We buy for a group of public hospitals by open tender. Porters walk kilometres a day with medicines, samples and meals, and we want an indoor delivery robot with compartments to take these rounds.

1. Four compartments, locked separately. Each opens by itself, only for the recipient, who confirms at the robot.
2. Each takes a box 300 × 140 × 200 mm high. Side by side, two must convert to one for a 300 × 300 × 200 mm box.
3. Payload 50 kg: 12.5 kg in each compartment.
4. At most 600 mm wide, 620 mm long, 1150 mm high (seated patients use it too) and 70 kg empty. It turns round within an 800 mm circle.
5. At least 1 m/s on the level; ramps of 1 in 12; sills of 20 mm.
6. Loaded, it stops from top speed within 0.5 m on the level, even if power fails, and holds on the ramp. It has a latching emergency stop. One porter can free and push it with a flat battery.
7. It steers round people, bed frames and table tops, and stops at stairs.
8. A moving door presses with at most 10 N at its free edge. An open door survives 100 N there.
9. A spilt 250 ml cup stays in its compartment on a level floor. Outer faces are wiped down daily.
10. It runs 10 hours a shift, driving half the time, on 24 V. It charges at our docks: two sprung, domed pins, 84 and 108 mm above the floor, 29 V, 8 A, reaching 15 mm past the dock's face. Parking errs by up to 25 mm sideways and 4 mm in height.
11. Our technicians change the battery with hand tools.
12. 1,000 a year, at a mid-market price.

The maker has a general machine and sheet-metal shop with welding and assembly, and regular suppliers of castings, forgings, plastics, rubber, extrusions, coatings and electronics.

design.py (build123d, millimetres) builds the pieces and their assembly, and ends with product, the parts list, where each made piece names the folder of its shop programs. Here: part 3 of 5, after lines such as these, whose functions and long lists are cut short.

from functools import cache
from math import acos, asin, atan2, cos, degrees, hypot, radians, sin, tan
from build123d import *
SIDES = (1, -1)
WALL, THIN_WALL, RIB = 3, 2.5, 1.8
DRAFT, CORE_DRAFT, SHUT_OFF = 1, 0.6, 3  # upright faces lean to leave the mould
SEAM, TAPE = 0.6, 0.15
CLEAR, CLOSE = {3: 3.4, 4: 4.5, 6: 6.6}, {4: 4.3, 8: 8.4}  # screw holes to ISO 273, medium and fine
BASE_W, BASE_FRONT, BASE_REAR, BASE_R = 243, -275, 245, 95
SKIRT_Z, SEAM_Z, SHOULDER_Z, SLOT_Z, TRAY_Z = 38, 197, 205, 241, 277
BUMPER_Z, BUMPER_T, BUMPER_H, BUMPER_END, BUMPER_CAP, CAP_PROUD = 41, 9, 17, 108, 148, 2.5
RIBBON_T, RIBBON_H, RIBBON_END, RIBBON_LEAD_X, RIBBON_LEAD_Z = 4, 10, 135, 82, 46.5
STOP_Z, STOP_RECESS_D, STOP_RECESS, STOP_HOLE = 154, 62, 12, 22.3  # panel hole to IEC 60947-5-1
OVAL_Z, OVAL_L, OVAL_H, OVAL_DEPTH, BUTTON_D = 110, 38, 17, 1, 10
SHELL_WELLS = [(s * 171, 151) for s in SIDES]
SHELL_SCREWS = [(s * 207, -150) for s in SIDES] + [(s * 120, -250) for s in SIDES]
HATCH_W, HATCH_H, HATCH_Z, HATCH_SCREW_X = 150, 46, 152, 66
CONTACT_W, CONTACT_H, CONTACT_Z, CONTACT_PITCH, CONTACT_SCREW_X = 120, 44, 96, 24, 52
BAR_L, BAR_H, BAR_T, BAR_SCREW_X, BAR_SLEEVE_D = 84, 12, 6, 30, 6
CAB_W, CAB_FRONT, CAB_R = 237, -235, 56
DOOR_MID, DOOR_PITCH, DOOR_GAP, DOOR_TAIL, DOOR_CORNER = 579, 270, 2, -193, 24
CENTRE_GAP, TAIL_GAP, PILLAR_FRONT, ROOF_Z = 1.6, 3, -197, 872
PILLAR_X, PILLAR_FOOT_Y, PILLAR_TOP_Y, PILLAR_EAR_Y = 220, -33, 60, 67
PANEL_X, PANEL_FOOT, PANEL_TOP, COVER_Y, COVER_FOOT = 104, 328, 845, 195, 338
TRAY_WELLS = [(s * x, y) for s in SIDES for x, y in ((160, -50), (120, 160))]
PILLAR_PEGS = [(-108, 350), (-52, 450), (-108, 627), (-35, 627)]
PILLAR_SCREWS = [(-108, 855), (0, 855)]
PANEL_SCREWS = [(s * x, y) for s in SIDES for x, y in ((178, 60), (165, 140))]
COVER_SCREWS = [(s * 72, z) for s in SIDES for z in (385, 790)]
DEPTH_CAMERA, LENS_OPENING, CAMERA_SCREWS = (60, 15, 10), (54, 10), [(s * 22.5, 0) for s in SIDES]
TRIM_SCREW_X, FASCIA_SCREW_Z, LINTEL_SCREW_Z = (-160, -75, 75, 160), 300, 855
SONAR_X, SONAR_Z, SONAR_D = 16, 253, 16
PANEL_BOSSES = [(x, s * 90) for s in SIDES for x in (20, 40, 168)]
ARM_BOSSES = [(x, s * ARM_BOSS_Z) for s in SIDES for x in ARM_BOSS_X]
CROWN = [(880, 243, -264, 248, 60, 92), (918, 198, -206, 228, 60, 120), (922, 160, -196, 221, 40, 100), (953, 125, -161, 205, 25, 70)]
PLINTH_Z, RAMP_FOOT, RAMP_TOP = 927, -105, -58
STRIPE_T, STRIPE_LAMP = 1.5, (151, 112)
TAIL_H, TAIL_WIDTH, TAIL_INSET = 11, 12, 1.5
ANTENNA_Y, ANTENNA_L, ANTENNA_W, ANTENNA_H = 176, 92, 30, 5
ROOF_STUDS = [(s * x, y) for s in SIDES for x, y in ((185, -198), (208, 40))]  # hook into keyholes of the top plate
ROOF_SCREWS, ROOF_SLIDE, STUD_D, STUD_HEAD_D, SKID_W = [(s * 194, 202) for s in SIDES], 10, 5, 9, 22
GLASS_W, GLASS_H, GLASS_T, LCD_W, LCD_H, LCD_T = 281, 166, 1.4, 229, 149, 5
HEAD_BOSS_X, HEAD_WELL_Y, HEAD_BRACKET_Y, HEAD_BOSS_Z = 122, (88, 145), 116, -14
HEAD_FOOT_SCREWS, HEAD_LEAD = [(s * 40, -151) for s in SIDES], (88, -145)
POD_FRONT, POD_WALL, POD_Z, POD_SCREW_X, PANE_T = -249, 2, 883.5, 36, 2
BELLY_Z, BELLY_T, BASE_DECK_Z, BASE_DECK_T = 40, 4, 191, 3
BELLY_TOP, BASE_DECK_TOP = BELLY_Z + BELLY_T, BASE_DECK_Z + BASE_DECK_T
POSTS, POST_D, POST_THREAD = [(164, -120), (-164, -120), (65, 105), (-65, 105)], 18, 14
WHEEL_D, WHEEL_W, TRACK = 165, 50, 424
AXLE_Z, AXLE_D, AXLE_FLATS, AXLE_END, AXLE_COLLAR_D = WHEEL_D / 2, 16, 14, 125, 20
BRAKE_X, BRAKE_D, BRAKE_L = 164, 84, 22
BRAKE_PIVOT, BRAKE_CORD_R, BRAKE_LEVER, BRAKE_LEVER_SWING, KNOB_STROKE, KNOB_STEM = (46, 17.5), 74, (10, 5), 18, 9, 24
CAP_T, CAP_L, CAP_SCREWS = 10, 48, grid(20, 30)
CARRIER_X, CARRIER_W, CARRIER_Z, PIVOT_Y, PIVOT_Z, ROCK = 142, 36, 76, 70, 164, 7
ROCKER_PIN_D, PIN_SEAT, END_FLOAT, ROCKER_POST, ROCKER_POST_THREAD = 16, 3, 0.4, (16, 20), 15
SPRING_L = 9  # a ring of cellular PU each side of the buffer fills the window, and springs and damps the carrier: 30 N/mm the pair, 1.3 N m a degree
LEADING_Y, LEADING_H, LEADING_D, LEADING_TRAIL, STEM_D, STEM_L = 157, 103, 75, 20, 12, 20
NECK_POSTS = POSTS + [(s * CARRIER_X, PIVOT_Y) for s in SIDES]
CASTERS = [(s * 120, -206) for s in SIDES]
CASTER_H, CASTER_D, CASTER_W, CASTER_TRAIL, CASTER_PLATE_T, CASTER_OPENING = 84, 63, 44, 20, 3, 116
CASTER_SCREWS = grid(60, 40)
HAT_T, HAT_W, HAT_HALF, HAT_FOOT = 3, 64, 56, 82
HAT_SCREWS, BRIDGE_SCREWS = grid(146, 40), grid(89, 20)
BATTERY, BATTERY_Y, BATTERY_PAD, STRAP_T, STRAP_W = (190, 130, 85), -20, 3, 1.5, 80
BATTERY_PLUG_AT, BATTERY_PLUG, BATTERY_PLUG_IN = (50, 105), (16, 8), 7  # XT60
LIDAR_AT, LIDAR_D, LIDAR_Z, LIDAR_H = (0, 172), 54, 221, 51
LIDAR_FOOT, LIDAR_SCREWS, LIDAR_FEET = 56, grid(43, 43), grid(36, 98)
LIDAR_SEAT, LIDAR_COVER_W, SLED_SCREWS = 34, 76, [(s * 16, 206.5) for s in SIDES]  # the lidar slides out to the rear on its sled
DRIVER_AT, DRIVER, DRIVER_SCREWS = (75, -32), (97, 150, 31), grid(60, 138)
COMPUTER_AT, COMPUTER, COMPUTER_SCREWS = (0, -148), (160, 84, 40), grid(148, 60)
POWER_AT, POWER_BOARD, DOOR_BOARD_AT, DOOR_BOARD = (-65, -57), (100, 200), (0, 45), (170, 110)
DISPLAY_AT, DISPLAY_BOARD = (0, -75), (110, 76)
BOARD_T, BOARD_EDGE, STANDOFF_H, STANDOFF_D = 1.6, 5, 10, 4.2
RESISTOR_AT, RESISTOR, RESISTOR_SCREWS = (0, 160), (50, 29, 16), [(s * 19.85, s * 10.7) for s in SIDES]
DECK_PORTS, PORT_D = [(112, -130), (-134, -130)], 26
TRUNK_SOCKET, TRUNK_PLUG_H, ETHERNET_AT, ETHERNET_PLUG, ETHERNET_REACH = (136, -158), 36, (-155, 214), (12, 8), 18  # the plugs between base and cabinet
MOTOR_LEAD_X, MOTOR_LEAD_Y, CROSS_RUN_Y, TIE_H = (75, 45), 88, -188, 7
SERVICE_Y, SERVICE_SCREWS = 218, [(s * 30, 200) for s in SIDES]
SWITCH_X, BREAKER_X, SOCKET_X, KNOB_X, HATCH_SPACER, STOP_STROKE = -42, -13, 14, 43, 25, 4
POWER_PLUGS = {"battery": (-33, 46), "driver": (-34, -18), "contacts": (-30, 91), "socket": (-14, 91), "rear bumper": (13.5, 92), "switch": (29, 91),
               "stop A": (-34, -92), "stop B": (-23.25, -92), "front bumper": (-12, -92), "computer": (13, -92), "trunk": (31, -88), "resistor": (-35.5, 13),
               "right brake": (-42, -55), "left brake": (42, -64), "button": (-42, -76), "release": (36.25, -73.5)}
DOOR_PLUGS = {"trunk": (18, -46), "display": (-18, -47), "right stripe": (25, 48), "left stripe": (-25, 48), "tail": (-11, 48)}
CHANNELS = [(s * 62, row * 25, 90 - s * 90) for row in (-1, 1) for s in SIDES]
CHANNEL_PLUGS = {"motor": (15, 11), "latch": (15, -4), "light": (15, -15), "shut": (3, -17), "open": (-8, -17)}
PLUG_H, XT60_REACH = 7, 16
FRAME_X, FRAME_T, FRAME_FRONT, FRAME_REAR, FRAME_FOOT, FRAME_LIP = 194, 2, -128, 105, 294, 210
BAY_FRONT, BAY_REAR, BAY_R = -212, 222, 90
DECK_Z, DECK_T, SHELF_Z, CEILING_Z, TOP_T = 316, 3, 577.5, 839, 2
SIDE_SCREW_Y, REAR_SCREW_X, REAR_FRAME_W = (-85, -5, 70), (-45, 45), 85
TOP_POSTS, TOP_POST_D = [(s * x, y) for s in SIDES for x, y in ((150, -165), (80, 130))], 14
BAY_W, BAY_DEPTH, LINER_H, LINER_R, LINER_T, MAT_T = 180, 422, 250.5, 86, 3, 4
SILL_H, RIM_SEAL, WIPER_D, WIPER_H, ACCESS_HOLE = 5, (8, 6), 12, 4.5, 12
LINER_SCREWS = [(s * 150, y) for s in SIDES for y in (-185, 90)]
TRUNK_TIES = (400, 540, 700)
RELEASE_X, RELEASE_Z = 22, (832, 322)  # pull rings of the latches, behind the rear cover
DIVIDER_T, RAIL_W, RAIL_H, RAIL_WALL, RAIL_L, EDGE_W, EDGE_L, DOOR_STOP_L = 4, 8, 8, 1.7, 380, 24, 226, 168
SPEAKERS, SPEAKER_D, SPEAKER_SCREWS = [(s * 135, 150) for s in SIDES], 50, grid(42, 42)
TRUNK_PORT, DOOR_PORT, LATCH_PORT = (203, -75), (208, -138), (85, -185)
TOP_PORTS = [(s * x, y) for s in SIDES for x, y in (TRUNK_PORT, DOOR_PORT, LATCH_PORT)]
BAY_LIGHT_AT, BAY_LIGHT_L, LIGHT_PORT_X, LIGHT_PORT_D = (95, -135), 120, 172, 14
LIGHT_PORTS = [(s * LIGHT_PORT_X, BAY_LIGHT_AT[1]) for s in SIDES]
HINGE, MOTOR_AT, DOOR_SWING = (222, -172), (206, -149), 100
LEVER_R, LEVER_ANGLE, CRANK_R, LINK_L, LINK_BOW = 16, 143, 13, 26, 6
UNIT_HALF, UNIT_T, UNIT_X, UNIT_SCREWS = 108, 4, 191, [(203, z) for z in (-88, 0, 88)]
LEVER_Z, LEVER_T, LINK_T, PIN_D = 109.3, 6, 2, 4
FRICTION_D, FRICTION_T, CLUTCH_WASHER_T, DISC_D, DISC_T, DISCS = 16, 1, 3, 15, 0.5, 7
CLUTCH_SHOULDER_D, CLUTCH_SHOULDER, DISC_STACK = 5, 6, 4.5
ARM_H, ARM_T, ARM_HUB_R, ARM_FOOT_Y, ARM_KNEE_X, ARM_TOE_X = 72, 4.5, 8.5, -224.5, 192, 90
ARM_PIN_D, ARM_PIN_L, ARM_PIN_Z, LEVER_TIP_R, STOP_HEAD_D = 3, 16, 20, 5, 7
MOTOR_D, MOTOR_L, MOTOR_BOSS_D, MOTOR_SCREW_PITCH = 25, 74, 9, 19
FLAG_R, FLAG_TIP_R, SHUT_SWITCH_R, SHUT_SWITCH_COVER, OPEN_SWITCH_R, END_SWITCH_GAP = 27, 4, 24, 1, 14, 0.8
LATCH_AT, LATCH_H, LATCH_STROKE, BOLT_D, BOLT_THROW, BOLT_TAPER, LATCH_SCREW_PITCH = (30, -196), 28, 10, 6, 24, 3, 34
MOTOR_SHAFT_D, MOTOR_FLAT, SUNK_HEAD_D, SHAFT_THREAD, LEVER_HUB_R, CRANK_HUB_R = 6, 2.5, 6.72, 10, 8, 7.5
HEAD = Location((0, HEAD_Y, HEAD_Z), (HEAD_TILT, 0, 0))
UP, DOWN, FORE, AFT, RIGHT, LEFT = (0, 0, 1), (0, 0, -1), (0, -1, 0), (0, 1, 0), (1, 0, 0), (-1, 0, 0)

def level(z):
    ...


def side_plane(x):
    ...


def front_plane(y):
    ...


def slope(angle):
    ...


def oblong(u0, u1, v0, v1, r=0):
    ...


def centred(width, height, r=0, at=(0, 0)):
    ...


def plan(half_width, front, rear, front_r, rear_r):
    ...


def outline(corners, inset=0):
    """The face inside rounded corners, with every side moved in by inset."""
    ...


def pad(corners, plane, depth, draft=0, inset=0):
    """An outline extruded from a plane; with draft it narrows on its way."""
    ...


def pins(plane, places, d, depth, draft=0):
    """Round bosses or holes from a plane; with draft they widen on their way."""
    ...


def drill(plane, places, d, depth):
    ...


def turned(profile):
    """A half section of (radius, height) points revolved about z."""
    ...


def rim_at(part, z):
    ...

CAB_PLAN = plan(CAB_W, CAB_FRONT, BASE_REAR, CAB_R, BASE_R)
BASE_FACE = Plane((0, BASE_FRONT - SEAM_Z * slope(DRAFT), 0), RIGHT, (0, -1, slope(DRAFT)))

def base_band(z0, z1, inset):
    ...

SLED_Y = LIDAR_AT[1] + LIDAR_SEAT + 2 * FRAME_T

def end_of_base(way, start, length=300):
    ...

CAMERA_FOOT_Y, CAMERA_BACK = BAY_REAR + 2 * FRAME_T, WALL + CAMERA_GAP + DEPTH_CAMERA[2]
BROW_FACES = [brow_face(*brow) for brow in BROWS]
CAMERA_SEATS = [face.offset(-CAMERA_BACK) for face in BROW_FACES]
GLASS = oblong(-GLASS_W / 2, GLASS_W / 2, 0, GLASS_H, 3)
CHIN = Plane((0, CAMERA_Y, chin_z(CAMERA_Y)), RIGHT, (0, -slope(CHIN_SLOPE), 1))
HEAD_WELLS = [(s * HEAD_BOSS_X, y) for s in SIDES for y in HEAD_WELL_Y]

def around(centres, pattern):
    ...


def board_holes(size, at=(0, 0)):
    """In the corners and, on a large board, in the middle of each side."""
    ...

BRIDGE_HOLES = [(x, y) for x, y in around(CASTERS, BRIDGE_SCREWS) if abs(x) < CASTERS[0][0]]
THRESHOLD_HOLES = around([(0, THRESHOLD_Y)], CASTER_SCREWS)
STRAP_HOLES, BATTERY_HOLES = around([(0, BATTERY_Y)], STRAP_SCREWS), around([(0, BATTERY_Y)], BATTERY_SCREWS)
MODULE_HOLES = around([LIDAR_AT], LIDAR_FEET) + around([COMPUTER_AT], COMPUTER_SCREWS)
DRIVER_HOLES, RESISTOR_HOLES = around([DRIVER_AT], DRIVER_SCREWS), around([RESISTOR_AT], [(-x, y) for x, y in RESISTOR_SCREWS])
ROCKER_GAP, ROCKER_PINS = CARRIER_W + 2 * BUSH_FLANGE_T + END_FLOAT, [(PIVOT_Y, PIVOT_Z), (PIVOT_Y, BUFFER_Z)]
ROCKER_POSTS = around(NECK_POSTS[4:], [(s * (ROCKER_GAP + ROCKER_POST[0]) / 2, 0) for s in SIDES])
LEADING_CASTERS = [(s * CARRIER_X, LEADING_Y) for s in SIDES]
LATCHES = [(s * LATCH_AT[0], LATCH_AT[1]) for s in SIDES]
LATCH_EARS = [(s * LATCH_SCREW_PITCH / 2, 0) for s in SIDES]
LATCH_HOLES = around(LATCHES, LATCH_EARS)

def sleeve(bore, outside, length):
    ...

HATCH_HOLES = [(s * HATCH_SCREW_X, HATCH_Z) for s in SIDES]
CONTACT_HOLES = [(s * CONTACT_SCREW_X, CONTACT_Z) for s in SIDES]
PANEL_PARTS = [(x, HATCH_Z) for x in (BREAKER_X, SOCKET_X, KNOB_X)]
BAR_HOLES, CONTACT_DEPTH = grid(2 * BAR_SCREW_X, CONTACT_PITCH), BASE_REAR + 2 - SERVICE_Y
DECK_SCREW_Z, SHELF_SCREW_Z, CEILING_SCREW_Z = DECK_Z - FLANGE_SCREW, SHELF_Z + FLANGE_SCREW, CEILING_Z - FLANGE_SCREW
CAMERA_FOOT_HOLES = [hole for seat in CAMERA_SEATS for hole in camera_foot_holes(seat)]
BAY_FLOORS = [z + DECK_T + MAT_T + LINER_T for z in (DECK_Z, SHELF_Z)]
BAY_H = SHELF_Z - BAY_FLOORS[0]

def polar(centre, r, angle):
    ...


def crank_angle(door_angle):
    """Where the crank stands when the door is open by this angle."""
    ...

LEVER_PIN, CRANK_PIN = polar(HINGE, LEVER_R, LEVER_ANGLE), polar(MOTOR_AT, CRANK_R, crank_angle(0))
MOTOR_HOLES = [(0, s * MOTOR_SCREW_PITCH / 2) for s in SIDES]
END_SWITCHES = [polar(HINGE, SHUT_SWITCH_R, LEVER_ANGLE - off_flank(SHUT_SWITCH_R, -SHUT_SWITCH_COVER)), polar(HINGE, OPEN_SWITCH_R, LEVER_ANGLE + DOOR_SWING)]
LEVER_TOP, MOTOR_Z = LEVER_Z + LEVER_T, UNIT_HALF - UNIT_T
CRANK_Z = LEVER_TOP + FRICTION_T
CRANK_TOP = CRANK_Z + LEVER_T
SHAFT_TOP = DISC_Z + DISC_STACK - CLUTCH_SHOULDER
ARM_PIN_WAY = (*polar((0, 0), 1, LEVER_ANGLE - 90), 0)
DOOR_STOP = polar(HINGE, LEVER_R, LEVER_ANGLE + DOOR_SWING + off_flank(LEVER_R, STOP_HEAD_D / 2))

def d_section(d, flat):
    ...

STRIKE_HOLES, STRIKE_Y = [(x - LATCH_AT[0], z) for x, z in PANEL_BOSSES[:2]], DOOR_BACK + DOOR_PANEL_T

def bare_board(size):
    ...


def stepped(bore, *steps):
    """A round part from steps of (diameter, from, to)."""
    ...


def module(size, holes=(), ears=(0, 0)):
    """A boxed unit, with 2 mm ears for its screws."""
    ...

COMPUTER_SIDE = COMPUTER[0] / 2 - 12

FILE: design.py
def make_depth_camera():
    with BuildPart() as part:
        add(module(DEPTH_CAMERA))
        drill(level(DEPTH_CAMERA[2]), CAMERA_SCREWS, 3, -5)
    return part.part


def make_brake_resistor():
    length, width, height = RESISTOR
    with BuildPart() as part:
        add([pad(centred(length, width), level(0), 2), pad(centred(length, 15), level(0), height)])
        drill(level(0), RESISTOR_SCREWS, CLEAR[3], 2)
    return part.part


def make_lidar():
    with BuildPart() as part:
        add([pad(centred(LIDAR_FOOT, LIDAR_FOOT, 5), level(0), 14), stepped(0, (LIDAR_D, 14, LIDAR_H))])
        fillet(rim_at(part, LIDAR_H), 3)
        drill(level(0), LIDAR_SCREWS, 3, 6)
    return part.part


def make_display_computer():
    with BuildPart() as part:
        add([bare_board(DISPLAY_BOARD), pad(centred(DISPLAY_BOARD[0] - 24, DISPLAY_BOARD[1] - 4), level(BOARD_T), 12)])
    return part.part


def make_speaker():
    with BuildPart() as part:
        add([pad(centred(52, 52, 5), level(0), 2), turned([(0, 2), (SPEAKER_D / 2, 2), (16, 13), (16, 24), (0, 24)])])
        add(turned([(0, 0), (SPEAKER_D / 2 - 3, 0), (0, 9)]), mode=Mode.SUBTRACT)
        drill(level(0), SPEAKER_SCREWS, CLEAR[3], 2)
    return part.part


def make_stop_switch():
    with BuildPart() as part:
        add(stepped(0, (20, -38, -14), (22, -14, 0), (51, 0, 5)))
        drill(level(5), [(0, 0)], 14.1, -8)
        drill(level(-3), [(0, 0)], 17.1, -STOP_STROKE - 2)
    return part.part


def make_stop_mushroom():
    with BuildPart() as part:
        with BuildSketch(Plane.XZ):
            with BuildLine():
                Polyline((0, 20), (0, -5), (8.5, -5), (8.5, -3), (7, -3), (7, 9.5), (20, 9.5), (20, 13))
                RadiusArc((20, 13), (0, 20), -33)
            make_face()
        revolve(axis=Axis.Z)
    return part.part


def make_main_switch():
    with BuildPart() as part:
        for width, height, z0, z1 in ((7.8, 4.8, -17.1, -11), (19, 12.7, -11, 0), (21, 15, 0, 2)):
            add(pad(centred(width, height), level(z0), z1 - z0))
        add(pad([(-8.3, 2, 0), (8.3, 2, 0), (8.3, 5.1, 0), (-8.3, 3.1, 0)], front_plane(5), 10))
    return part.part


def make_antenna():
    with BuildPart() as part:
        add(pad(centred(ANTENNA_L, ANTENNA_W, 14), level(0), ANTENNA_H))
        fillet(rim_at(part, ANTENNA_H), 2)
        add(pad(centred(ANTENNA_L, ANTENNA_W, 14), level(0), 1, inset=4), mode=Mode.SUBTRACT)
        add(pins(level(1), [(0, 0)], 12, -13))
    return part.part


def make_touchscreen():
    with BuildPart() as part:
        add([pad(GLASS, level(0), -GLASS_T), pad(centred(LCD_W, LCD_H, at=(0, GLASS_H / 2)), level(-GLASS_T), -LCD_T)])
    return part.part


def ribbon_switch(way):
    with BuildPart() as part:
        add(base_band(BUMPER_Z + 0.5, BUMPER_Z + 0.5 + RIBBON_H, -RIBBON_T - TAPE) & end_of_base(way, RIBBON_END))
        add(base_band(SKIRT_Z - 1, SEAM_Z, -TAPE), mode=Mode.SUBTRACT)
    return part.part


def make_tail_light():
    with BuildPart() as part:
        with BuildSketch(level(ROOF_Z)):
            add(outline(CAB_PLAN, TAIL_INSET + 4) - outline(CAB_PLAN, TAIL_INSET + TAIL_WIDTH - 4))
            add(outline(oblong(-300, 300, PILLAR_EAR_Y + 12, 300)), mode=Mode.INTERSECT)
        extrude(amount=-2)
    return part.part


def make_gearmotor():
    with BuildPart() as part:
        add(stepped(0, (22, -MOTOR_L, 9 - MOTOR_L), (24.4, 9 - MOTOR_L, -34), (MOTOR_D, -34, 0), (MOTOR_BOSS_D, 0, 3.5)))
        drill(level(3.5), [(0, 0)], MOTOR_SHAFT_D + 0.06, -9.5)
        drill(level(-6), [(0, 0)], 8.1, -2.1)
        drill(level(0), MOTOR_HOLES, 3, -5)
    return part.part


def make_gearmotor_shaft():
    shoulder = CRANK_Z - MOTOR_Z
    with BuildPart() as part:
        add(stepped(0, (8, -8.05, -6.05), (MOTOR_SHAFT_D, -6.05, shoulder)))
        extrude(level(shoulder) * d_section(MOTOR_SHAFT_D, MOTOR_FLAT), LEVER_T - 0.3, dir=UP)
    return part.part


def make_disc_springs():
    """Stacked face to face, as fitted; free, each cone is 0.5 high."""
    height, bore, rim = DISC_STACK / DISCS, CLUTCH_SHOULDER_D / 2 + 0.1, DISC_D / 2
    with BuildPart() as part:
        for k in range(DISCS):
            foot, crest, z = (bore, rim, k * height) if k % 2 else (rim, bore, k * height)
            land = (crest - foot) / 8
            add(turned([(foot, z), (foot + land, z), (crest, z + height - DISC_T), (crest, z + height), (crest - land, z + height), (foot, z + DISC_T)]))
    return part.part


def make_latch():
    with BuildPart() as part:
        add([pad(centred(24, 18, 2), level(0), LATCH_H), pad(centred(LATCH_SCREW_PITCH + 9, 18, 2), level(0), 2)])
        drill(level(0), LATCH_EARS, CLEAR[3], 2)
        drill(level(0), [(0, 0)], BOLT_D + 0.1, 10)
        drill(level(10), [(0, 0)], 9.1, 6 + LATCH_STROKE)
    return part.part


def make_latch_bolt():
    return turned([(0, -BOLT_THROW), (1.3, -BOLT_THROW), (BOLT_D / 2, BOLT_TAPER - BOLT_THROW), (BOLT_D / 2, 10), (4.5, 10), (4.5, 16), (0, 16)])


def make_bolt_wiper():
    """It centres itself on the bolt, and the liner squeezes it onto the deck."""
    lip = BOLT_D / 2 - 0.04
    return turned([(lip + 0.4, 0), (WIPER_D / 2, 0), (WIPER_D / 2, WIPER_H), (lip, WIPER_H), (lip, WIPER_H - 0.5), (lip + 0.4, WIPER_H - 1.5)])


def make_rim_seal():
    """Under the plate over a bay, as it is free; the liner's rim squeezes it by a third."""
    width, height = RIM_SEAL
    edge = plan(FRAME_X - 2 * FRAME_T, -300, BAY_REAR - 2 * FRAME_T, 0, BAY_R)
    with BuildPart() as part:
        add(pad(edge, level(0), -height) - pad(edge, level(0), -height, inset=width))
        split(bisect_by=front_plane(BAY_FRONT + 2), keep=Keep.BOTTOM)
        add(pad(centred(600, 2.4, at=BAY_LIGHT_AT), level(0), -3.2), mode=Mode.SUBTRACT)  # it bridges a light's lead
    return part.part


def make_release_pull():
    """The anchor of a Bowden cord's sheath, with the ring lying ahead of it along y."""
    with BuildPart() as part:
        add([pad(oblong(-6, 6, 0, 14, 1), level(0), 4), Pos(0, 22, 1.5) * sleeve(14, 18, 2)])
    return part.part


# Where the copies sit. A fastener's z points the way that its head faces.

def seats(plane, places, flip=False):
    return [plane.location * Location(place, (180 * flip, 0, 0)) for place in places]


def each(frames, places):
    return [frame * place for frame in frames for place in places]


def aimed(point, way):
    return Plane(point, z_dir=way).location


def on_unit(point, z, turn=0):
    return Location((*point, z), (0, 0, turn))


def hung(point, z):
    return Location((*point, z), (0, 180, 0))


def both_sides(x, places, inward=False):
    return seats(side_plane(x), places, inward) + seats(side_plane(-x), places, not inward)


def flange_screws(z):
    return both_sides(FRAME_X + FRAME_T, [(y, z) for y in SIDE_SCREW_Y]) + seats(front_plane(BAY_REAR + FRAME_T), [(x, z) for x in REAR_SCREW_X], True)


def flange_nuts(z, t):
    return both_sides(FRAME_X - t, [(y, z) for y in SIDE_SCREW_Y], True) + seats(front_plane(BAY_REAR - t), [(x, z) for x in REAR_SCREW_X])


def both_ears(z, place, inward=False):
    return each(DOORS, seats(level(z), [place], inward) + seats(level(-z), [place], not inward))


DOOR_NAMES = ["upper right", "upper left", "lower right", "lower left"]

DOORS = [Location((0, 0, DOOR_MID + row * DOOR_PITCH / 2), (0, turn, 0)) for row in SIDES for turn in (0, 180)]
DOOR_SKINS = ["Door skin A-1", "Door skin B-1", "Door skin B-2", "Door skin A-2"]
STRIKES = [door * Location((LATCH_AT[0], 0, 0), (0, 180 * ("B" in skin), 0)) for door, skin in zip(DOORS, DOOR_SKINS)]
LINERS = ["Bay liner-1", "Upper liner-1"]
CARRIERS = [(s * CARRIER_X, 0) for s in SIDES]
ROCKERS = seats(level(0), CARRIERS)
STOP = BASE_FACE.location * Pos(0, STOP_Z)
POWER_BUTTON = BASE_FACE.location * Pos(0, OVAL_Z)
CONTACTS = Location((0, SERVICE_Y, CONTACT_Z), (-90, 0, 0))
KNOB = aimed((KNOB_X, SERVICE_Y, HATCH_Z), AFT)
LATCH_SEATS = seats(level(CEILING_Z + FRAME_T), LATCHES) + seats(level(DECK_Z), LATCHES, True)
POWER_Z, TOP_BOARD_Z, TOP_Z = BASE_DECK_TOP - STANDOFF_H, ROOF_Z + STANDOFF_H, ROOF_Z + TOP_T
TOP_BOARD_HOLES = board_holes(DOOR_BOARD, DOOR_BOARD_AT) + board_holes(DISPLAY_BOARD, DISPLAY_AT)
CAP_Z = AXLE_Z - AXLE_FLATS / 2 - CAP_T
HUMP_SLOPE = (CROWN[3][0] - CROWN[2][0]) / (CROWN[2][1] - CROWN[3][1])
LAMP_Z = CROWN[2][0] + (CROWN[2][1] - STRIPE_LAMP[0]) * HUMP_SLOPE - WALL
RAIL_END = BAY_FRONT + 5 + RAIL_L

AT = {
    "Caster bracket": seats(level(BELLY_TOP), CASTERS),
    "Caster plate": seats(level(0), CASTERS),
    "Caster fork": seats(level(0), CASTERS),
    "Caster wheel": seats(level(CASTER_D / 2), around(CASTERS, [(0, -CASTER_TRAIL)])),
    "Caster screw": seats(level(CASTER_H - CASTER_PLATE_T), around(CASTERS, CASTER_SCREWS), True)
    + seats(level(CASTER_H + HAT_T - CASTER_PLATE_T), THRESHOLD_HOLES, True),
    "Bracket screw": seats(level(BELLY_Z), around(CASTERS, HAT_SCREWS), True) + seats(level(CASTER_H), BRIDGE_HOLES, True),
    "Caster nut": each(seats(level(HAT_T), CASTERS), seats(level(CASTER_H), CASTER_SCREWS) + seats(level(BELLY_TOP), HAT_SCREWS)),
    "Threshold nut": seats(level(CASTER_H + 2 * HAT_T), THRESHOLD_HOLES + BRIDGE_HOLES),
    "Hub motor stator": [Location((s * TRACK / 2, 0, AXLE_Z), (0, s * 90, 0)) for s in SIDES],
    "Hub motor brake": [Plane((s * BRAKE_X, 0, AXLE_Z), (0, s, 0), (s, 0, 0)).location for s in SIDES],
    "Axle carrier": ROCKERS,
    "Axle cap": seats(level(CAP_Z), CARRIERS),
    "Cap screw": seats(level(CAP_Z), around(CARRIERS, CAP_SCREWS), True),
    "Rocker bush": each(ROCKERS, both_sides(CARRIER_W / 2, ROCKER_PINS[:1])),
    "Rocker pin": each(ROCKERS, seats(side_plane(-ROCKER_GAP / 2 - PIN_SEAT), ROCKER_PINS)),
    "Bump buffer": each(ROCKERS, seats(side_plane(SPRING_L - CARRIER_W / 2), ROCKER_PINS[1:])),
    "Rocker spring": each(ROCKERS, [seat for x in (0, CARRIER_W - SPRING_L) for seat in seats(side_plane(x - CARRIER_W / 2), ROCKER_PINS[1:])]),
    "Rocker post": [on_unit(place, BELLY_TOP, 180 * (k % 2)) for k, place in enumerate(ROCKER_POSTS, 1)],
    "Rocker screw": each(ROCKERS, both_sides(ROCKER_GAP / 2 + ROCKER_POST[0], ROCKER_PINS)),
    "Post screw": seats(level(BELLY_Z), ROCKER_POSTS, True) + seats(level(BASE_DECK_TOP), ROCKER_POSTS),
    "Leading caster stem": seats(level(0), LEADING_CASTERS),
    "Leading caster wheel": seats(level(LEADING_D / 2), around(LEADING_CASTERS, [(0, -LEADING_TRAIL)])),
    "Base post": seats(level(BELLY_TOP), POSTS),
    "Belly screw": seats(level(BELLY_Z), POSTS, True),
    "Post stud": seats(level(BASE_DECK_TOP + 11), POSTS),
    "Neck post": seats(level(BASE_DECK_TOP), NECK_POSTS),
    "Neck screw": seats(level(BASE_DECK_Z), NECK_POSTS[4:], True),
    "Strap screw": seats(level(BELLY_Z - STRAP_T), STRAP_HOLES, True),
    "Strap nut": seats(level(BELLY_Z + STRAP_T), STRAP_HOLES),
    "Battery screw": seats(level(BELLY_Z - STRAP_T), BATTERY_HOLES, True),
    "Service nut": seats(front_plane(SERVICE_Y - FRAME_T), HATCH_HOLES + CONTACT_HOLES),
    "Service screw": seats(level(BELLY_TOP + FRAME_T), SERVICE_SCREWS),
    "Panel nut": seats(front_plane(SERVICE_Y - FRAME_T), PANEL_PARTS) + seats(level(BASE_DECK_Z), [TRUNK_SOCKET], True)
    + seats(level(CROWN[-1][0] - WALL), [(0, ANTENNA_Y)], True),
    "Hatch spacer": seats(front_plane(SERVICE_Y), HATCH_HOLES, True),
    "Hatch screw": seats(front_plane(SERVICE_Y + HATCH_SPACER + WALL), HATCH_HOLES, True),
    "Contact bar": [CONTACTS * Pos(0, s * CONTACT_PITCH / 2, CONTACT_DEPTH) for s in SIDES],
    "Terminal screw": each([CONTACTS], seats(level(CONTACT_DEPTH - THIN_WALL), BAR_HOLES, True)),
    "Terminal sleeve": each([CONTACTS], seats(level(CONTACT_DEPTH), BAR_HOLES, True)),
    "Block screw": seats(front_plane(SERVICE_Y + THIN_WALL), CONTACT_HOLES, True),
    "Deck nut": seats(level(BASE_DECK_Z), MODULE_HOLES + SHELL_WELLS + SHELL_SCREWS, True) + seats(level(BASE_DECK_TOP), DRIVER_HOLES),
    "Driver screw": seats(level(BASE_DECK_Z - 2), DRIVER_HOLES, True),
    "Resistor nut": seats(level(BASE_DECK_TOP), RESISTOR_HOLES),
    "Resistor screw": seats(level(BASE_DECK_Z - 2), RESISTOR_HOLES, True),
    "Deck tie": [hung((x, MOTOR_LEAD_Y - 23), BASE_DECK_Z) for x in MOTOR_LEAD_X]
    + [hung(place, BASE_DECK_Z) * Rot(0, 0, 90) for place in ((-30, MOTOR_LEAD_Y), (-35, CROSS_RUN_Y), (15, CROSS_RUN_Y))],
    "Frame tie": both_sides(FRAME_X + FRAME_T, [(TRUNK_PORT[1], z) for z in TRUNK_TIES]),
    "Deck grommet": seats(level(BASE_DECK_Z), DECK_PORTS),
    "Module screw": seats(level(BASE_DECK_TOP + 2), MODULE_HOLES),
    "Lidar screw": seats(level(LIDAR_Z - FRAME_T), around([LIDAR_AT], LIDAR_SCREWS), True),
    "Sled nut": seats(front_plane(SLED_Y - 2 * FRAME_T), SLED_SCREWS),
    "Sled screw": seats(front_plane(SLED_Y + THIN_WALL), SLED_SCREWS, True),
    "Standoff": seats(level(BASE_DECK_TOP), board_holes(POWER_BOARD, POWER_AT), True) + seats(level(ROOF_Z), TOP_BOARD_HOLES),
    "Board screw": seats(level(POWER_Z - BOARD_T), board_holes(POWER_BOARD, POWER_AT), True) + seats(level(TOP_BOARD_Z + BOARD_T), TOP_BOARD_HOLES),
    "Shell screw": seats(level(SEAM_Z), SHELL_WELLS + SHELL_SCREWS),
    "Ultrasonic sensor": seats(front_plane(CAB_FRONT), [(s * SONAR_X, SONAR_Z) for s in SIDES]),
    "Trim screw": seats(front_plane(BAY_FRONT + DECK_T), [(x, FASCIA_SCREW_Z) for x in TRIM_SCREW_X], True)
    + seats(front_plane(BAY_FRONT + FRAME_T), [(x, LINTEL_SCREW_Z) for x in TRIM_SCREW_X], True),
    "Tray screw": seats(level(DECK_Z - WALL), TRAY_WELLS, True),
    "Deck screw": seats(level(DECK_Z + DECK_T), NECK_POSTS),
    "Latch solenoid": LATCH_SEATS,
    "Upper latch screw": each(LATCH_SEATS[:2], seats(level(2), LATCH_EARS)),
    "Lower latch screw": each(LATCH_SEATS[2:], seats(level(2), LATCH_EARS)),
    "Latch nut": seats(level(CEILING_Z), LATCH_HOLES, True) + seats(level(DECK_Z + DECK_T), LATCH_HOLES),
    "Release pull": [Plane((s * RELEASE_X, BAY_REAR + FRAME_T, z), across, AFT).location for z, across in zip(RELEASE_Z, (RIGHT, LEFT)) for s in SIDES],
    "Bolt collar": seats(level(BAY_FLOORS[0]), LATCHES),
    "Bolt wiper": seats(level(DECK_Z + DECK_T), LATCHES),
    "Liner plug": seats(level(BAY_FLOORS[0]), NECK_POSTS),
    "Rim seal": [Pos(0, 0, z + BAY_H) for z in BAY_FLOORS],
    "Frame screw": flange_screws(DECK_SCREW_Z) + flange_screws(SHELF_SCREW_Z),
    "Ceiling screw": flange_screws(CEILING_SCREW_Z),
    "Cabinet nut": flange_nuts(DECK_SCREW_Z, DECK_T) + seats(level(DECK_Z), LINER_SCREWS, True) + seats(level(DECK_Z + DECK_T), TRAY_WELLS),
    "Shelf nut": flange_nuts(SHELF_SCREW_Z, DECK_T) + seats(level(SHELF_Z), LINER_SCREWS, True),
    "Cover nut": seats(front_plane(BAY_REAR), COVER_SCREWS + CAMERA_FOOT_HOLES),
    "Pillar grommet": both_sides(FRAME_X, PILLAR_PEGS),
    "Mat sleeve": [seat for z in BAY_FLOORS for seat in seats(level(z - LINER_T - MAT_T), LINER_SCREWS)],
    "Liner mat": [Pos(0, 0, z - LINER_T - MAT_T) for z in BAY_FLOORS],
    "Liner screw": [seat for z in BAY_FLOORS for seat in seats(level(z), LINER_SCREWS)],
    "Divider rail": [Pos(0, RAIL_END, z + lift) * Rot(90, 0, turn) for z in BAY_FLOORS for lift, turn in ((SILL_H, 0), (BAY_H, 180))],
    "Divider": seats(side_plane(-DIVIDER_T / 2), [(BAY_FRONT, z + SILL_H + RAIL_WALL) for z in BAY_FLOORS]),
    "Divider edge": [Pos(0, BAY_FRONT, z + (BAY_H + SILL_H - EDGE_L) / 2) for z in BAY_FLOORS],
    "Door stop": [Location((s * (EDGE_W / 2 + 1), BAY_FRONT, SHELF_Z - RAIL_W / 2), (0, s * 90, 0)) for s in SIDES],
    "Bay light": [Location((s * BAY_LIGHT_AT[0], BAY_LIGHT_AT[1], z + BAY_H), (180, 0, 0)) for z in BAY_FLOORS for s in SIDES],
    "Hinge bush": both_ears(UNIT_HALF, HINGE),
    "Stop screw": both_ears(UNIT_HALF, DOOR_STOP),
    "Stop screw nut": both_ears(UNIT_HALF - UNIT_T, DOOR_STOP, True),
    "Loom clip": each(DOORS, [Pos(0, 0, z) for z in (MOTOR_Z, -UNIT_HALF)]),
    "Unit nut": each(DOORS, seats(front_plane(FRAME_FRONT - UNIT_T), UNIT_SCREWS)),
    "Hinge lever": each(DOORS, [on_unit(HINGE, z, LEVER_ANGLE) for z in (LEVER_Z, -LEVER_TOP)]),
    "Friction washer": each(DOORS, [on_unit(HINGE, z) for z in (LEVER_TOP, CRANK_TOP)]),
    "Lever screw": each(DOORS, [hung(HINGE, -LEVER_TOP)]),
    "Clutch screw": each(DOORS, [on_unit(HINGE, SHAFT_TOP)]),
    "Arm pin": each(DOORS, [aimed((*HINGE, s * ARM_PIN_Z), ARM_PIN_WAY) * Pos(0, 0, -ARM_PIN_L / 2) for s in SIDES]),
    "Crank set screw": each(DOORS, [aimed((*polar(MOTOR_AT, -MOTOR_FLAT - 5, crank_angle(0)), CRANK_Z + LEVER_T / 2), polar((0, 0), -1, crank_angle(0)))]),
    "Motor screw": each(DOORS, seats(level(UNIT_HALF), around([MOTOR_AT], MOTOR_HOLES))),
    "Link pin": each(DOORS, seats(level(CRANK_TOP), [LEVER_PIN, CRANK_PIN])),
    "End switch": each(DOORS, seats(level(END_SWITCH_GAP - LEVER_Z), END_SWITCHES, True)),
    "End switch nut": each(DOORS, seats(level(UNIT_T - UNIT_HALF), END_SWITCHES)),
    "Arm screw": each(DOORS, seats(front_plane(ARM_FOOT_Y + ARM_T), ARM_BOSSES, True)),
    "Arm insert": each(DOORS, seats(front_plane(ARM_FOOT_Y), ARM_BOSSES, True)),
    "Strike screw": each(STRIKES, seats(front_plane(STRIKE_Y + 2 * FRAME_T), STRIKE_HOLES, True)),
    "Lining screw": [door * aimed((x, STRIKE_Y, -z if "B" in skin else z), AFT) for door, skin in zip(DOORS, DOOR_SKINS) for x, z in PANEL_BOSSES[2:]],
    "Unit screw": each(DOORS, seats(front_plane(FRAME_FRONT + FRAME_T), UNIT_SCREWS, True)),
    "Side panel screw": [Pos(x, y, PANEL_TOP - (abs(x) - 4 - PANEL_X) * slope(CORE_DRAFT)) for x, y in PANEL_SCREWS],
    "Ceiling nut": flange_nuts(CEILING_SCREW_Z, FRAME_T) + seats(level(CEILING_Z), PANEL_SCREWS, True),
    "Head nut": seats(level(PLINTH_Z + THIN_WALL + FRAME_T), HEAD_FOOT_SCREWS),
    "Cover screw": seats(front_plane(BAY_REAR + FRAME_T + WALL), COVER_SCREWS, True),
    "Sensor window": [Location((0, POD_FRONT, POD_Z), (90, 0, 0)), *[face.location for face in BROW_FACES]],
    "Depth camera": [Location((0, POD_FRONT + POD_WALL, POD_Z), (-90, 0, 0)), *[seat.location * hung((0, 0), DEPTH_CAMERA[2]) for seat in CAMERA_SEATS]],
    "Camera screw": [place for seat in CAMERA_SEATS for place in seats(seat.offset(-FRAME_T), CAMERA_SCREWS, True)],
    "Camera foot screw": seats(front_plane(CAMERA_FOOT_Y), CAMERA_FOOT_HOLES, True),
    "Pillar insert": both_sides(FRAME_X + FRAME_T, PILLAR_SCREWS, True),
    "Roof insert": seats(level(TOP_Z), ROOF_STUDS + ROOF_SCREWS, True),
    "Roof stud": seats(level(TOP_Z), ROOF_STUDS, True),
    "Pillar screw": both_sides(FRAME_X, PILLAR_SCREWS, True),
    "Top post": seats(level(CEILING_Z + FRAME_T), TOP_POSTS),
    "Top screw": seats(level(CEILING_Z), TOP_POSTS, True) + seats(level(TOP_Z), TOP_POSTS),
    "Light grommet": seats(level(CEILING_Z), LIGHT_PORTS),
    "Top grommet": seats(level(ROOF_Z), TOP_PORTS),
    "Speaker": seats(level(TOP_Z), SPEAKERS),
    "Speaker nut": seats(level(ROOF_Z), around(SPEAKERS, SPEAKER_SCREWS), True),
    "Speaker screw": seats(level(TOP_Z + 2), around(SPEAKERS, SPEAKER_SCREWS)),
    "Stripe lamp": [aimed((s * (STRIPE_LAMP[0] - WALL / 2), STRIPE_LAMP[1], LAMP_Z), (-s * HUMP_SLOPE, 0, -1)) for s in SIDES],
    "Roof screw": seats(level(ROOF_Z), ROOF_SCREWS, True),
    "Head screw": each([HEAD], seats(level(HEAD_BOSS_Z - FRAME_T), [(s * HEAD_BOSS_X, HEAD_BRACKET_Y) for s in SIDES], True)
                       + seats(level(HEAD_BOSS_Z - THIN_WALL), HEAD_WELLS, True)),
    "Head foot screw": seats(level(PLINTH_Z - WALL), HEAD_FOOT_SCREWS, True),
    "Pod screw": seats(front_plane(CAB_FRONT + WALL + (POD_Z + 3 - ROOF_Z) * slope(DRAFT)), [(s * POD_SCREW_X, POD_Z) for s in SIDES], True),
}


def copies(name, *numbers):
    return [f"{name}-{n}" for n in numbers or range(1, len(AT.get(name, [None])) + 1)]


def share(name, k, parts=4):
    """The copies of a piece that belong to the k-th of several like units, counted from 1."""
    count = len(AT[name]) // parts if name in AT else 1
    return copies(name, *range((k - 1) * count + 1, k * count + 1))


def put(names, way=UP, travel=300, **more):
    return {"put": copies(names) if isinstance(names, str) else names, "from": list(way), "travel": travel, **more}


def drive_in(names, travel=25):
    """Steps that bring fasteners in along their own axes."""
    ways = {}
    for copy in copies(names) if isinstance(names, str) else names:
        name, _, number = copy.rpartition("-")
        ways.setdefault(tuple(round(v, 4) + 0 for v in AT[name][int(number) - 1].z_axis.direction), []).append(copy)
    return [put(group, way, travel) for way, group in ways.items()]


def built_aside(name, steps, way=UP, travel=300, **more):
    return [{"group": name, "steps": steps}, put([f"@{name}"], way, travel, **more)]


def bolts_drawn(*numbers):
    return {f"Latch bolt-{k}": [0, 0, LATCH_STROKE if k < 3 else -LATCH_STROKE] for k in numbers}


def rocker_steps(k, side):
    own = lambda name: share(name, k, 2)
    return built_aside(f"{side} rocker", [
        put(own("Rocker post")[:1]), put(own("Rocker pin"), LEFT, 60), *drive_in(own("Rocker screw")[:2], 40),
        *[put(ring, LEFT, 60) for ring in (own("Rocker spring")[1:], own("Bump buffer"), own("Rocker spring")[:1])],
        *built_aside(f"{side} carrier", [put(own("Axle carrier")), *drive_in(own("Rocker bush"))], LEFT, 60),
        put(own("Rocker post")[1:], LEFT, 60), *drive_in(own("Rocker screw")[2:], 40),
        put([f"Leading caster {part}-{k}" for part in ("stem", "fork", "wheel")], DOWN)])


def liner_steps(k):
    """A bay is lined from above, before the plate over it goes in."""
    own = lambda name: share(name, k, 2)
    return [put(own("Liner mat"), UP, 600), *drive_in(own("Mat sleeve")), put([LINERS[k - 1]], UP, 600), *drive_in(own("Liner screw")),
            put(own("Divider rail")[:1], UP, 600)]


def door_steps(k):
    up, down = (UP, DOWN) if k % 2 else (DOWN, UP)
    own = lambda name: share(name, k)
    leaf = [put([DOOR_SKINS[k - 1]]), *drive_in(own("Arm insert")), put(own("Hinge arm"), AFT, 80), *drive_in(own("Arm screw")),
            {"put": own("Door panel"), "path": [[0, 3, 0], [0, 0, 300]]}, put(own("Door strike"), AFT, 60), put(own("Bolt guard"), DOWN if k < 3 else UP, 30),
            *drive_in(own("Strike screw") + own("Lining screw")), put(own("Door seal"), AFT, 80)]
    unit = [put(own("Hinge bracket")), *drive_in(own("Unit nut") + own("Hinge bush") + own("Stop screw")), *drive_in(own("Stop screw nut")),
            put(own("Loom clip"), RIGHT if k % 2 else LEFT, 30), *drive_in(own("End switch"), 40), *drive_in(own("End switch nut"), 40),
            {"put": own("Door gearmotor") + own("Door gearmotor shaft"), "path": [[0, 0, 20 * down[2]], [0, -80, 0]]}, *drive_in(own("Motor screw")),
            *built_aside(f"{DOOR_NAMES[k - 1]} leaf", leaf, FORE, 100), put(own("Hinge shaft"), down, 280),
            put(own("Hinge lever")[:1], up, 40), put(own("Hinge lever")[1:], down, 40), put(own("Door crank"), up, 30), *drive_in(own("Crank set screw")),
            *[put(layer, up, 40) for layer in (own("Friction washer")[:1], own("Clutch lever"), own("Friction washer")[1:], own("Clutch washer"),
                                               own("Disc spring stack"))], *drive_in(own("Lever screw") + own("Clutch screw")),
            *drive_in(own("Arm pin")), put(own("Door link"), up, 40), *drive_in(own("Link pin"))]
    return built_aside(f"{DOOR_NAMES[k - 1]} unit", unit, FORE, 200, aside=bolts_drawn(k))


def pressed(name, *hosts):
    """Joins of a piece's copies, shared out evenly among their hosts."""
    return [[copy, host, "press"] for k, host in enumerate(hosts, 1) for copy in share(name, k, len(hosts))]


def made(folder, material, finish, **more):
    return {"folder": folder, "material": material, "finish": finish, **more}


def bought(name, grams, finish, material, *threads):
    return {"bought": name, "grams": grams, "finish": finish, "material": material, **({"threads": list(threads)} if threads else {})}


def thread(d, pitch, z0, z1, at=(0, 0), male=True):
    return {"male": male, "d": d, "pitch": pitch, "from": [*at, z0], "to": [*at, z1]}


def hinge(name, on, at, axis, **more):
    return {"name": name, "type": "hinge", "on": on, "moves": name, "at": list(at), "axis": list(axis), **more}


def slide(name, at, axis, span, **more):
    return {"name": name, "type": "slide", "on": "chassis", "moves": name, "at": list(at), "axis": list(axis), "range": span, **more}


def door_point(k, point):
    return [round(v, 3) for v in (DOORS[k - 1] * Pos(*point, CRANK_TOP + LINK_T / 2)).position]


# Harness

def cable(d, *route, finish="black rubber", start="chassis", end="chassis", bend=3.5):
    """A cable along straight runs, bent to so many diameters at each corner; its ends lie on the bodies start and end."""
    points = [Vector(point) for point in route]
    ways = [(b - a).normalized() for a, b in zip(points, points[1:])]
    through = [(start, points[0], ways[0])]
    for corner, come, go in zip(points[1:], ways, ways[1:]):
        leg = bend * d * slope(come.get_angle(go) / 2)
        through += [("chassis", corner - come * leg, come), ("chassis", corner + go * leg, go)]
    through.append((end, points[-1], ways[-1]))
    return {"d": d, "finish": finish, "through": [[body, [round(v, 2) for v in point], [round(v, 4) for v in way]] for body, point, way in through]}


def upright(point, z0, z1):
    return [(point[0], point[1], z0), (point[0], point[1], z1)]


REAR_RUN_Y, TRAY_RUN_Z = BAY_REAR + FRAME_T + 2.5, FRAME_FOOT - 8  # between rear frame and cover; under the frame's foot

def chassis_cables():
    plugs = {name: (POWER_AT[0] - x, POWER_AT[1] + y) for name, (x, y) in POWER_PLUGS.items()}
    right_port, left_port = DECK_PORTS
    low, under, tied, above, high, neck = 142, 158, BASE_DECK_Z - TIE_H, 214, 228, 262  # heights of the runs
    board, breaker, red, black = POWER_Z - BOARD_T, SERVICE_Y - 34, "red rubber", "black rubber"
    (pack_x, pack_z), pack_y, pole = BATTERY_PLUG_AT, BATTERY_Y + BATTERY[1] / 2 + XT60_REACH, 3.6
    driver_side, computer_front = DRIVER_AT[0] - DRIVER[0] / 2, COMPUTER_AT[1] - COMPUTER[1] / 2
    driver_back, driver_front = [DRIVER_AT[1] + s * (DRIVER[1] / 2 - 12) for s in SIDES]
    terminal, (trunk_x, trunk_y) = SERVICE_Y + CONTACT_DEPTH - THIN_WALL - 2, TRUNK_PORT
    stop, button = (STOP * Pos(0, 0, -STOP_RECESS - 38)).position, (POWER_BUTTON * Pos(0, 0, -OVAL_DEPTH - 20)).position

    def plug(name, z=under, dx=0):
        return upright((plugs[name][0] + dx, plugs[name][1]), z, board - PLUG_H)

    def xt60(name, dy):
        x, y = plugs[name]
        return [*upright((x + XT60_REACH + 18, y + dy), low, board - 4), (x + XT60_REACH, y + dy, board - 4)]

    def pack(dx):
        """With a loop, so that the battery comes down before it is unplugged."""
        return [(pack_x + dx, pack_y, pack_z), (pack_x + dx, pack_y + 16, pack_z), (22 + dx, 112, 66), (8 + dx, 150 + dx, 100)]

    def riser(s, x, y):
        """With a loop, so that the cabinet lifts 120 mm before it is unplugged."""
        loop = [(x, y, neck), (s * 60, y + 15, neck), (s * 60, -195, neck), (s * trunk_x, -195, neck)]
        return [*loop, *upright((s * trunk_x, -110), neck, FRAME_FOOT), *upright((s * trunk_x, trunk_y), 335, ROOF_Z + 23)]

    def ribbon(y, out):
        return [(RIBBON_LEAD_X, y + 3 * out, RIBBON_LEAD_Z), *upright((RIBBON_LEAD_X, y - 11 * out), RIBBON_LEAD_Z, 130)]

    def contact(row, colour):
        z = CONTACT_Z + row * CONTACT_PITCH / 2
        return cable(3, (-BAR_SCREW_X, terminal, z), (-BAR_SCREW_X, 200, z), (plugs["contacts"][0] + 2 * row, 75, low), *plug("contacts", low, 2 * row),
                     finish=colour)

    def hub_motor(s, side, x):
        rise = upright((x, MOTOR_LEAD_Y + 2), low - 1, tied) if s > 0 else [(-88, MOTOR_LEAD_Y, low - 1), (-62, MOTOR_LEAD_Y, tied), (x, MOTOR_LEAD_Y, tied)]
        return cable(6, (s * (AXLE_END + 12), 0, AXLE_Z), (s * 103, 0, AXLE_Z), (s * 103, 8, low - 1), *rise, (x, driver_back, tied), start=f"{side} suspension")

    def brake(s, side):
        tail = [(s * (BRAKE_X + BRAKE_L / 2), *polar((0, AXLE_Z), r, 135)) for r in (BRAKE_D / 2, 90)]
        return cable(3, *tail, (s * 150, -70, 125), (s * 136, -105, 150), *plug(f"{side} brake", 150), start=f"{side} suspension")

    def brake_cord(s, side):
        lever, z, x = BRAKE_X + BRAKE_PIVOT[1] - BRAKE_LEVER[1] / 2, AXLE_Z + BRAKE_CORD_R, KNOB_X + s * 1.6
        return cable(3, (s * lever, 0, z), (s * CARRIER_X, 0, z), (s * 60, 10, low + 5), (x, 105, HATCH_Z), (x, SERVICE_Y - KNOB_STEM, HATCH_Z),
                     start=f"{side} brake lever", end="brake release", bend=14)

    def camera(s, seat):
        """With a loop over its USB plug on the computer, like the trunk."""
        _, y, z = seat.offset(DEPTH_CAMERA[2] / 2).origin
        edge, x = s * DEPTH_CAMERA[0] / 2, s * 34
        return cable(3, (edge, y, z), (edge + s * 12, y, z), (edge + s * 12, REAR_RUN_Y, z - 14), (edge + s * 12, REAR_RUN_Y, z - 30),
                     *upright((x, REAR_RUN_Y), z - 58, TRAY_RUN_Z), *upright((x, -178), TRAY_RUN_Z, neck - 6),
                     *upright((x, computer_front + COMPUTER[1] - 12), neck - 6, BASE_DECK_TOP + COMPUTER[2]))

    def sonar(s):
        """With a loop behind the fascia, which lifts with the cabinet."""
        x, y = s * 42, -213
        return cable(2, (s * SONAR_X, CAB_FRONT + 10, SONAR_Z), (s * SONAR_X, y, SONAR_Z), *upright((s * 105, y), SONAR_Z, high), (x, y, high),
                     (x, computer_front, high))

    def resistor(s):
        end, y, z = RESISTOR[0] / 2, RESISTOR_AT[1], BASE_DECK_Z - RESISTOR[2] / 2
        return cable(3, (s * end, y, z), (s * (end + 16), y, z), (s * (end + 16), y - 24, 168), (2 * s - 14, 50, 148), *plug("resistor", 148, -2 * s))

    return [
        # Battery, breaker, power board, servo driver, brake resistor
        cable(4.5, *pack(pole), (BREAKER_X + 2.5, 165, HATCH_Z), (BREAKER_X + 2.5, breaker, HATCH_Z), finish=red),
        cable(4.5, (BREAKER_X - 2.5, breaker, HATCH_Z), (BREAKER_X - 2.5, 60, HATCH_Z), *xt60("battery", pole), finish=red),
        cable(4.5, *pack(-pole), (8, 110, low - 6), *xt60("battery", -pole)),
        *[cable(4.5, (driver_side, plugs["driver"][1] + dy, board - 4), xt60("driver", dy)[-1], finish=colour) for dy, colour in ((-pole, red), (pole, black))],
        *[hub_motor(s, side, x) for s, side, x in zip(SIDES, ("right", "left"), MOTOR_LEAD_X)],
        *[lead(s, side) for lead in (brake, brake_cord) for s, side in zip(SIDES, ("right", "left"))],
        *[resistor(s) for s in SIDES],
        cable(3, (72, pack_y - XT60_REACH, 112), (72, 66, 112), (66, 76, 60), (36, 84, 60), (30, 72, 150), (60, 55, 168), (60, driver_back, 168)),  # CAN of the BMS
        # Charging contacts, charging socket, main switch
        contact(1, red),
        contact(-1, black),
        cable(4, (SOCKET_X, SERVICE_Y - 17, HATCH_Z), (SOCKET_X, 170, HATCH_Z), (SOCKET_X, 135, under + 2), *plug("socket", under)),
        cable(4, (SWITCH_X, SERVICE_Y - 17, HATCH_Z), (SWITCH_X, 100, HATCH_Z), *plug("switch", HATCH_Z)),
        # Stop circuit and power button
        *[cable(4, stop + (s * 5, 0, 0), (s * 5, -200 + s * 5, stop.Z), (plugs[name][0], -180 + s * 5, under), *plug(name))
          for s, name in zip(SIDES, ("stop A", "stop B"))],
        cable(3, *upright((KNOB_X, SERVICE_Y - 29), HATCH_Z - 5, 133), (-30, 110, 133), (-80, 40, 133), *plug("release", 133)),
        cable(2, *ribbon(BASE_REAR, 1), (RIBBON_LEAD_X, 205, 130), (40, 135, 125), (plugs["rear bumper"][0], 62, 130), *plug("rear bumper")),
        cable(2, *ribbon(BASE_FRONT, -1), (plugs["front bumper"][0], -175, low), *plug("front bumper")),
        *[cable(1.5, (dx, button.Y, button.Z), (dx, -235, button.Z), *plug("button", low, dx)) for dx in (-1.25, 1.25)],
        # Chassis computer: supply, CAN, lidar, ultrasonic sensors, the two cameras ahead
        cable(4, (-COMPUTER_SIDE, left_port[1], above), *upright(left_port, above, under + 2), *plug("computer", under + 2)),
        cable(3, (right_port[0] - 6, driver_front, 172), *upright((right_port[0] - 6, right_port[1]), 172, above), (COMPUTER_SIDE, right_port[1], above)),
        cable(3, (-18, LIDAR_AT[1] - LIDAR_FOOT / 2, high), (-18, 10, high), (12, 10, high), (12, 100, high), (42, 100, high),
              (42, computer_front + COMPUTER[1], high)),  # its loop lets the lidar slide out
        *[sonar(s) for s in SIDES],
        *[camera(s, seat) for s, seat in zip(SIDES, CAMERA_SEATS)],
        # Up the right side: ground, 12 V, logic and door rails. Up the left side: Ethernet
        cable(6, *plug("trunk", low - 2)[::-1], (-88, CROSS_RUN_Y, low - 2), (-78, CROSS_RUN_Y, tied), (40, CROSS_RUN_Y, tied),
              *upright(TRUNK_SOCKET, low - 2, BASE_DECK_TOP - 17)),
        cable(6, (*TRUNK_SOCKET, BASE_DECK_TOP + TRUNK_PLUG_H), *riser(1, *TRUNK_SOCKET), (110, -20, 914),
              *upright(door_plug(DOOR_PLUGS["trunk"]), 914, DOOR_PLUG_Z)),
        cable(5, (-COMPUTER_SIDE - ETHERNET_REACH, *ETHERNET_AT), (-150, *ETHERNET_AT), *riser(-1, -150, ETHERNET_AT[0]), (-90, trunk_y, DISPLAY_Z),
              (-DISPLAY_SIDE, trunk_y, DISPLAY_Z), finish="blue rubber"),
    ]


DOOR_PLUG_Z, DISPLAY_Z, DISPLAY_SIDE = TOP_BOARD_Z + BOARD_T + PLUG_H, TOP_BOARD_Z + BOARD_T + 6, DISPLAY_BOARD[0] / 2 - 12
# Each lead has its own lane up the front corner, inside the pillar: of the upper door, of the lower door
LANES = {"motor": [(222, -134.5), (225.5, -134.5)], "shut": [(225, -139.5), (228, -137.5)], "open": [(227.5, -142.5), (230.5, -140)],
         "light": [(220.5, -144), (230.5, -144.5)], "latch": [None, (230.5, -149)]}
LANES_MIDDLE = (226.5, -141)


def door_plug(point):
    return DOOR_BOARD_AT[0] + point[0], DOOR_BOARD_AT[1] + point[1]


def door_cables(k):
    s, lower, middle = 1 if k % 2 else -1, k > 2, DOORS[k - 1].position.Z
    x, y, turn = CHANNELS[k - 1]
    lane = {name: pair[lower] for name, pair in LANES.items()}
    light_end, light_y = BAY_LIGHT_AT[0] + BAY_LIGHT_L / 2, BAY_LIGHT_AT[1]

    def port(name):
        return [p + a - b for p, a, b in zip(DOOR_PORT, lane[name], LANES_MIDDLE)]

    def rise(name, z):
        return [*upright(lane[name], z, CEILING_Z), *upright(port(name), ROOF_Z - 11, ROOF_Z + 18)]

    def lead(name, d, *route):
        plug = door_plug(tuple((Location((x, y), turn) * Pos(CHANNEL_PLUGS[name])).position))
        return cable(d, *[(s * u, v, z) for u, v, z in route], *upright(plug, DOOR_PLUG_Z + 14 + 8 * lower, DOOR_PLUG_Z))

    def height(z):
        return middle + s * z

    motor_end, switch_end = MOTOR_Z - MOTOR_L, 26 + END_SWITCH_GAP - LEVER_Z
    if lower:
        latch = [(LATCH_AT[0], LATCH_AT[1] + 9, DECK_Z - 19), (LATCH_AT[0], lane["latch"][1], DECK_Z - 19), *rise("latch", DECK_Z - 19)]
        light = [(light_end, light_y, SHELF_Z - 2), (FRAME_X + 6, light_y, SHELF_Z - 2), *rise("light", SHELF_Z - 2)]
    else:
        latch = [(LATCH_AT[0] + 12, LATCH_AT[1], CEILING_Z + 13), *upright(LATCH_PORT, CEILING_Z + 13, ROOF_Z + 28)]
        light = [(light_end, light_y, CEILING_Z - 2), *upright(LIGHT_PORTS[0], CEILING_Z - 8, CEILING_Z + 14),
                 *upright(port("light"), CEILING_Z + 14, ROOF_Z + 18)]
    return [
        lead("motor", 3, *upright(MOTOR_AT, height(motor_end), height(motor_end - 14)), *rise("motor", height(motor_end - 14))),
        lead("shut", 2, *upright(END_SWITCHES[0], height(switch_end), height(switch_end + 10)), *rise("shut", height(switch_end + 10))),
        lead("open", 2, *upright(END_SWITCHES[1], height(switch_end), height(switch_end + 18)), (HINGE[0] - 10, HINGE[1] + 2, height(switch_end + 18)),
             *rise("open", height(switch_end + 18))),
        lead("latch", 3, *latch),
        lead("light", 2, *light),
    ]


def release_cord(k):
    x, (_, y), upper = (1 if k % 2 else -1) * RELEASE_X, LATCH_AT, k < 3
    start, run = (CEILING_Z + 22, CEILING_Z + FRAME_T + 1.1) if upper else (DECK_Z - 20, TRAY_RUN_Z)
    return cable(2, (x, y + 9, start), (x, y + 30, start), (x, y + 90, run), *upright((x, REAR_RUN_Y), run, RELEASE_Z[not upper]), finish="steel")


def service_loop(x0, x1, z):
    """Out under the roof's hump and back: the roof lifts 200 mm before a plug is pulled."""
    return [(x0, -55, 912), (x0, -10, z), (x0, 60, z), (x1, 60, z), (x1, -10, z)]


def roof_cables():
    (lead_x, lead_y), (_, y), feed = HEAD_LEAD, DISPLAY_AT, door_plug(DOOR_PLUGS["display"])
    screen, camera = (HEAD * Pos(lead_x + 2, 70, -GLASS_T - LCD_T)).position, [(HEAD * CHIN.location * Pos(x, 0, -8.5)).position for x in (5.5, 24)]
    lamps = [[(lamp * Pos(0, 0, z)).position for z in (3, 16)] for lamp in AT["Stripe lamp"]]
    return [
        cable(5, screen, (screen.X, screen.Y, 904), *service_loop(110, 70, 934), (70, y - 24, DISPLAY_Z), (DISPLAY_SIDE, y - 24, DISPLAY_Z)),  # touchscreen
        cable(3, *camera, (45, -212, 934), (lead_x - 5, lead_y - 3, 942), (lead_x - 5, lead_y - 3, 910), *service_loop(56, 32, 938),
              *upright((32, y + 10), 922, DISPLAY_Z + 6)),  # camera
        cable(3, (0, POD_FRONT + POD_WALL + DEPTH_CAMERA[2], POD_Z), (0, -180, POD_Z), (-56, -130, 910), *service_loop(-56, -32, 938),
              *upright((-32, y + 10), 922, DISPLAY_Z + 6)),  # depth camera
        cable(4, *upright(feed, DOOR_PLUG_Z, 912), *upright((feed[0], y + 20), 912, DISPLAY_Z + 6)),  # 12 V and RS-485 of the display computer
        cable(3, *upright((0, ANTENNA_Y), CROWN[-1][0] - 12, 926), (95, 165, 932), (95, 135, 932), (-60, 125, 932), (-60, 95, 932), (0, 85, 932),
              *upright((0, y + 20), 926, DISPLAY_Z + 6)),  # antenna
        *[cable(3, (x - s * 16, speaker_y, TOP_Z + 19), (s * 100, speaker_y, TOP_Z + 19), (s * 100, y + 20, DISPLAY_Z), (s * DISPLAY_SIDE, y + 20, DISPLAY_Z))
          for s, (x, speaker_y) in zip(SIDES, SPEAKERS)],
        *[cable(2, *lamp, (s * 135, 10, 924), (s * 118, 10, 924), *upright(door_plug(DOOR_PLUGS[f"{side} stripe"]), 922, DOOR_PLUG_Z))
          for s, lamp, side in zip(SIDES, lamps, ("right", "left"))],
        cable(2, *upright((0, BASE_REAR - TAIL_INSET - TAIL_WIDTH / 2), ROOF_Z, ROOF_Z + 10), *upright(door_plug(DOOR_PLUGS["tail"]), 904, DOOR_PLUG_Z)),
    ]
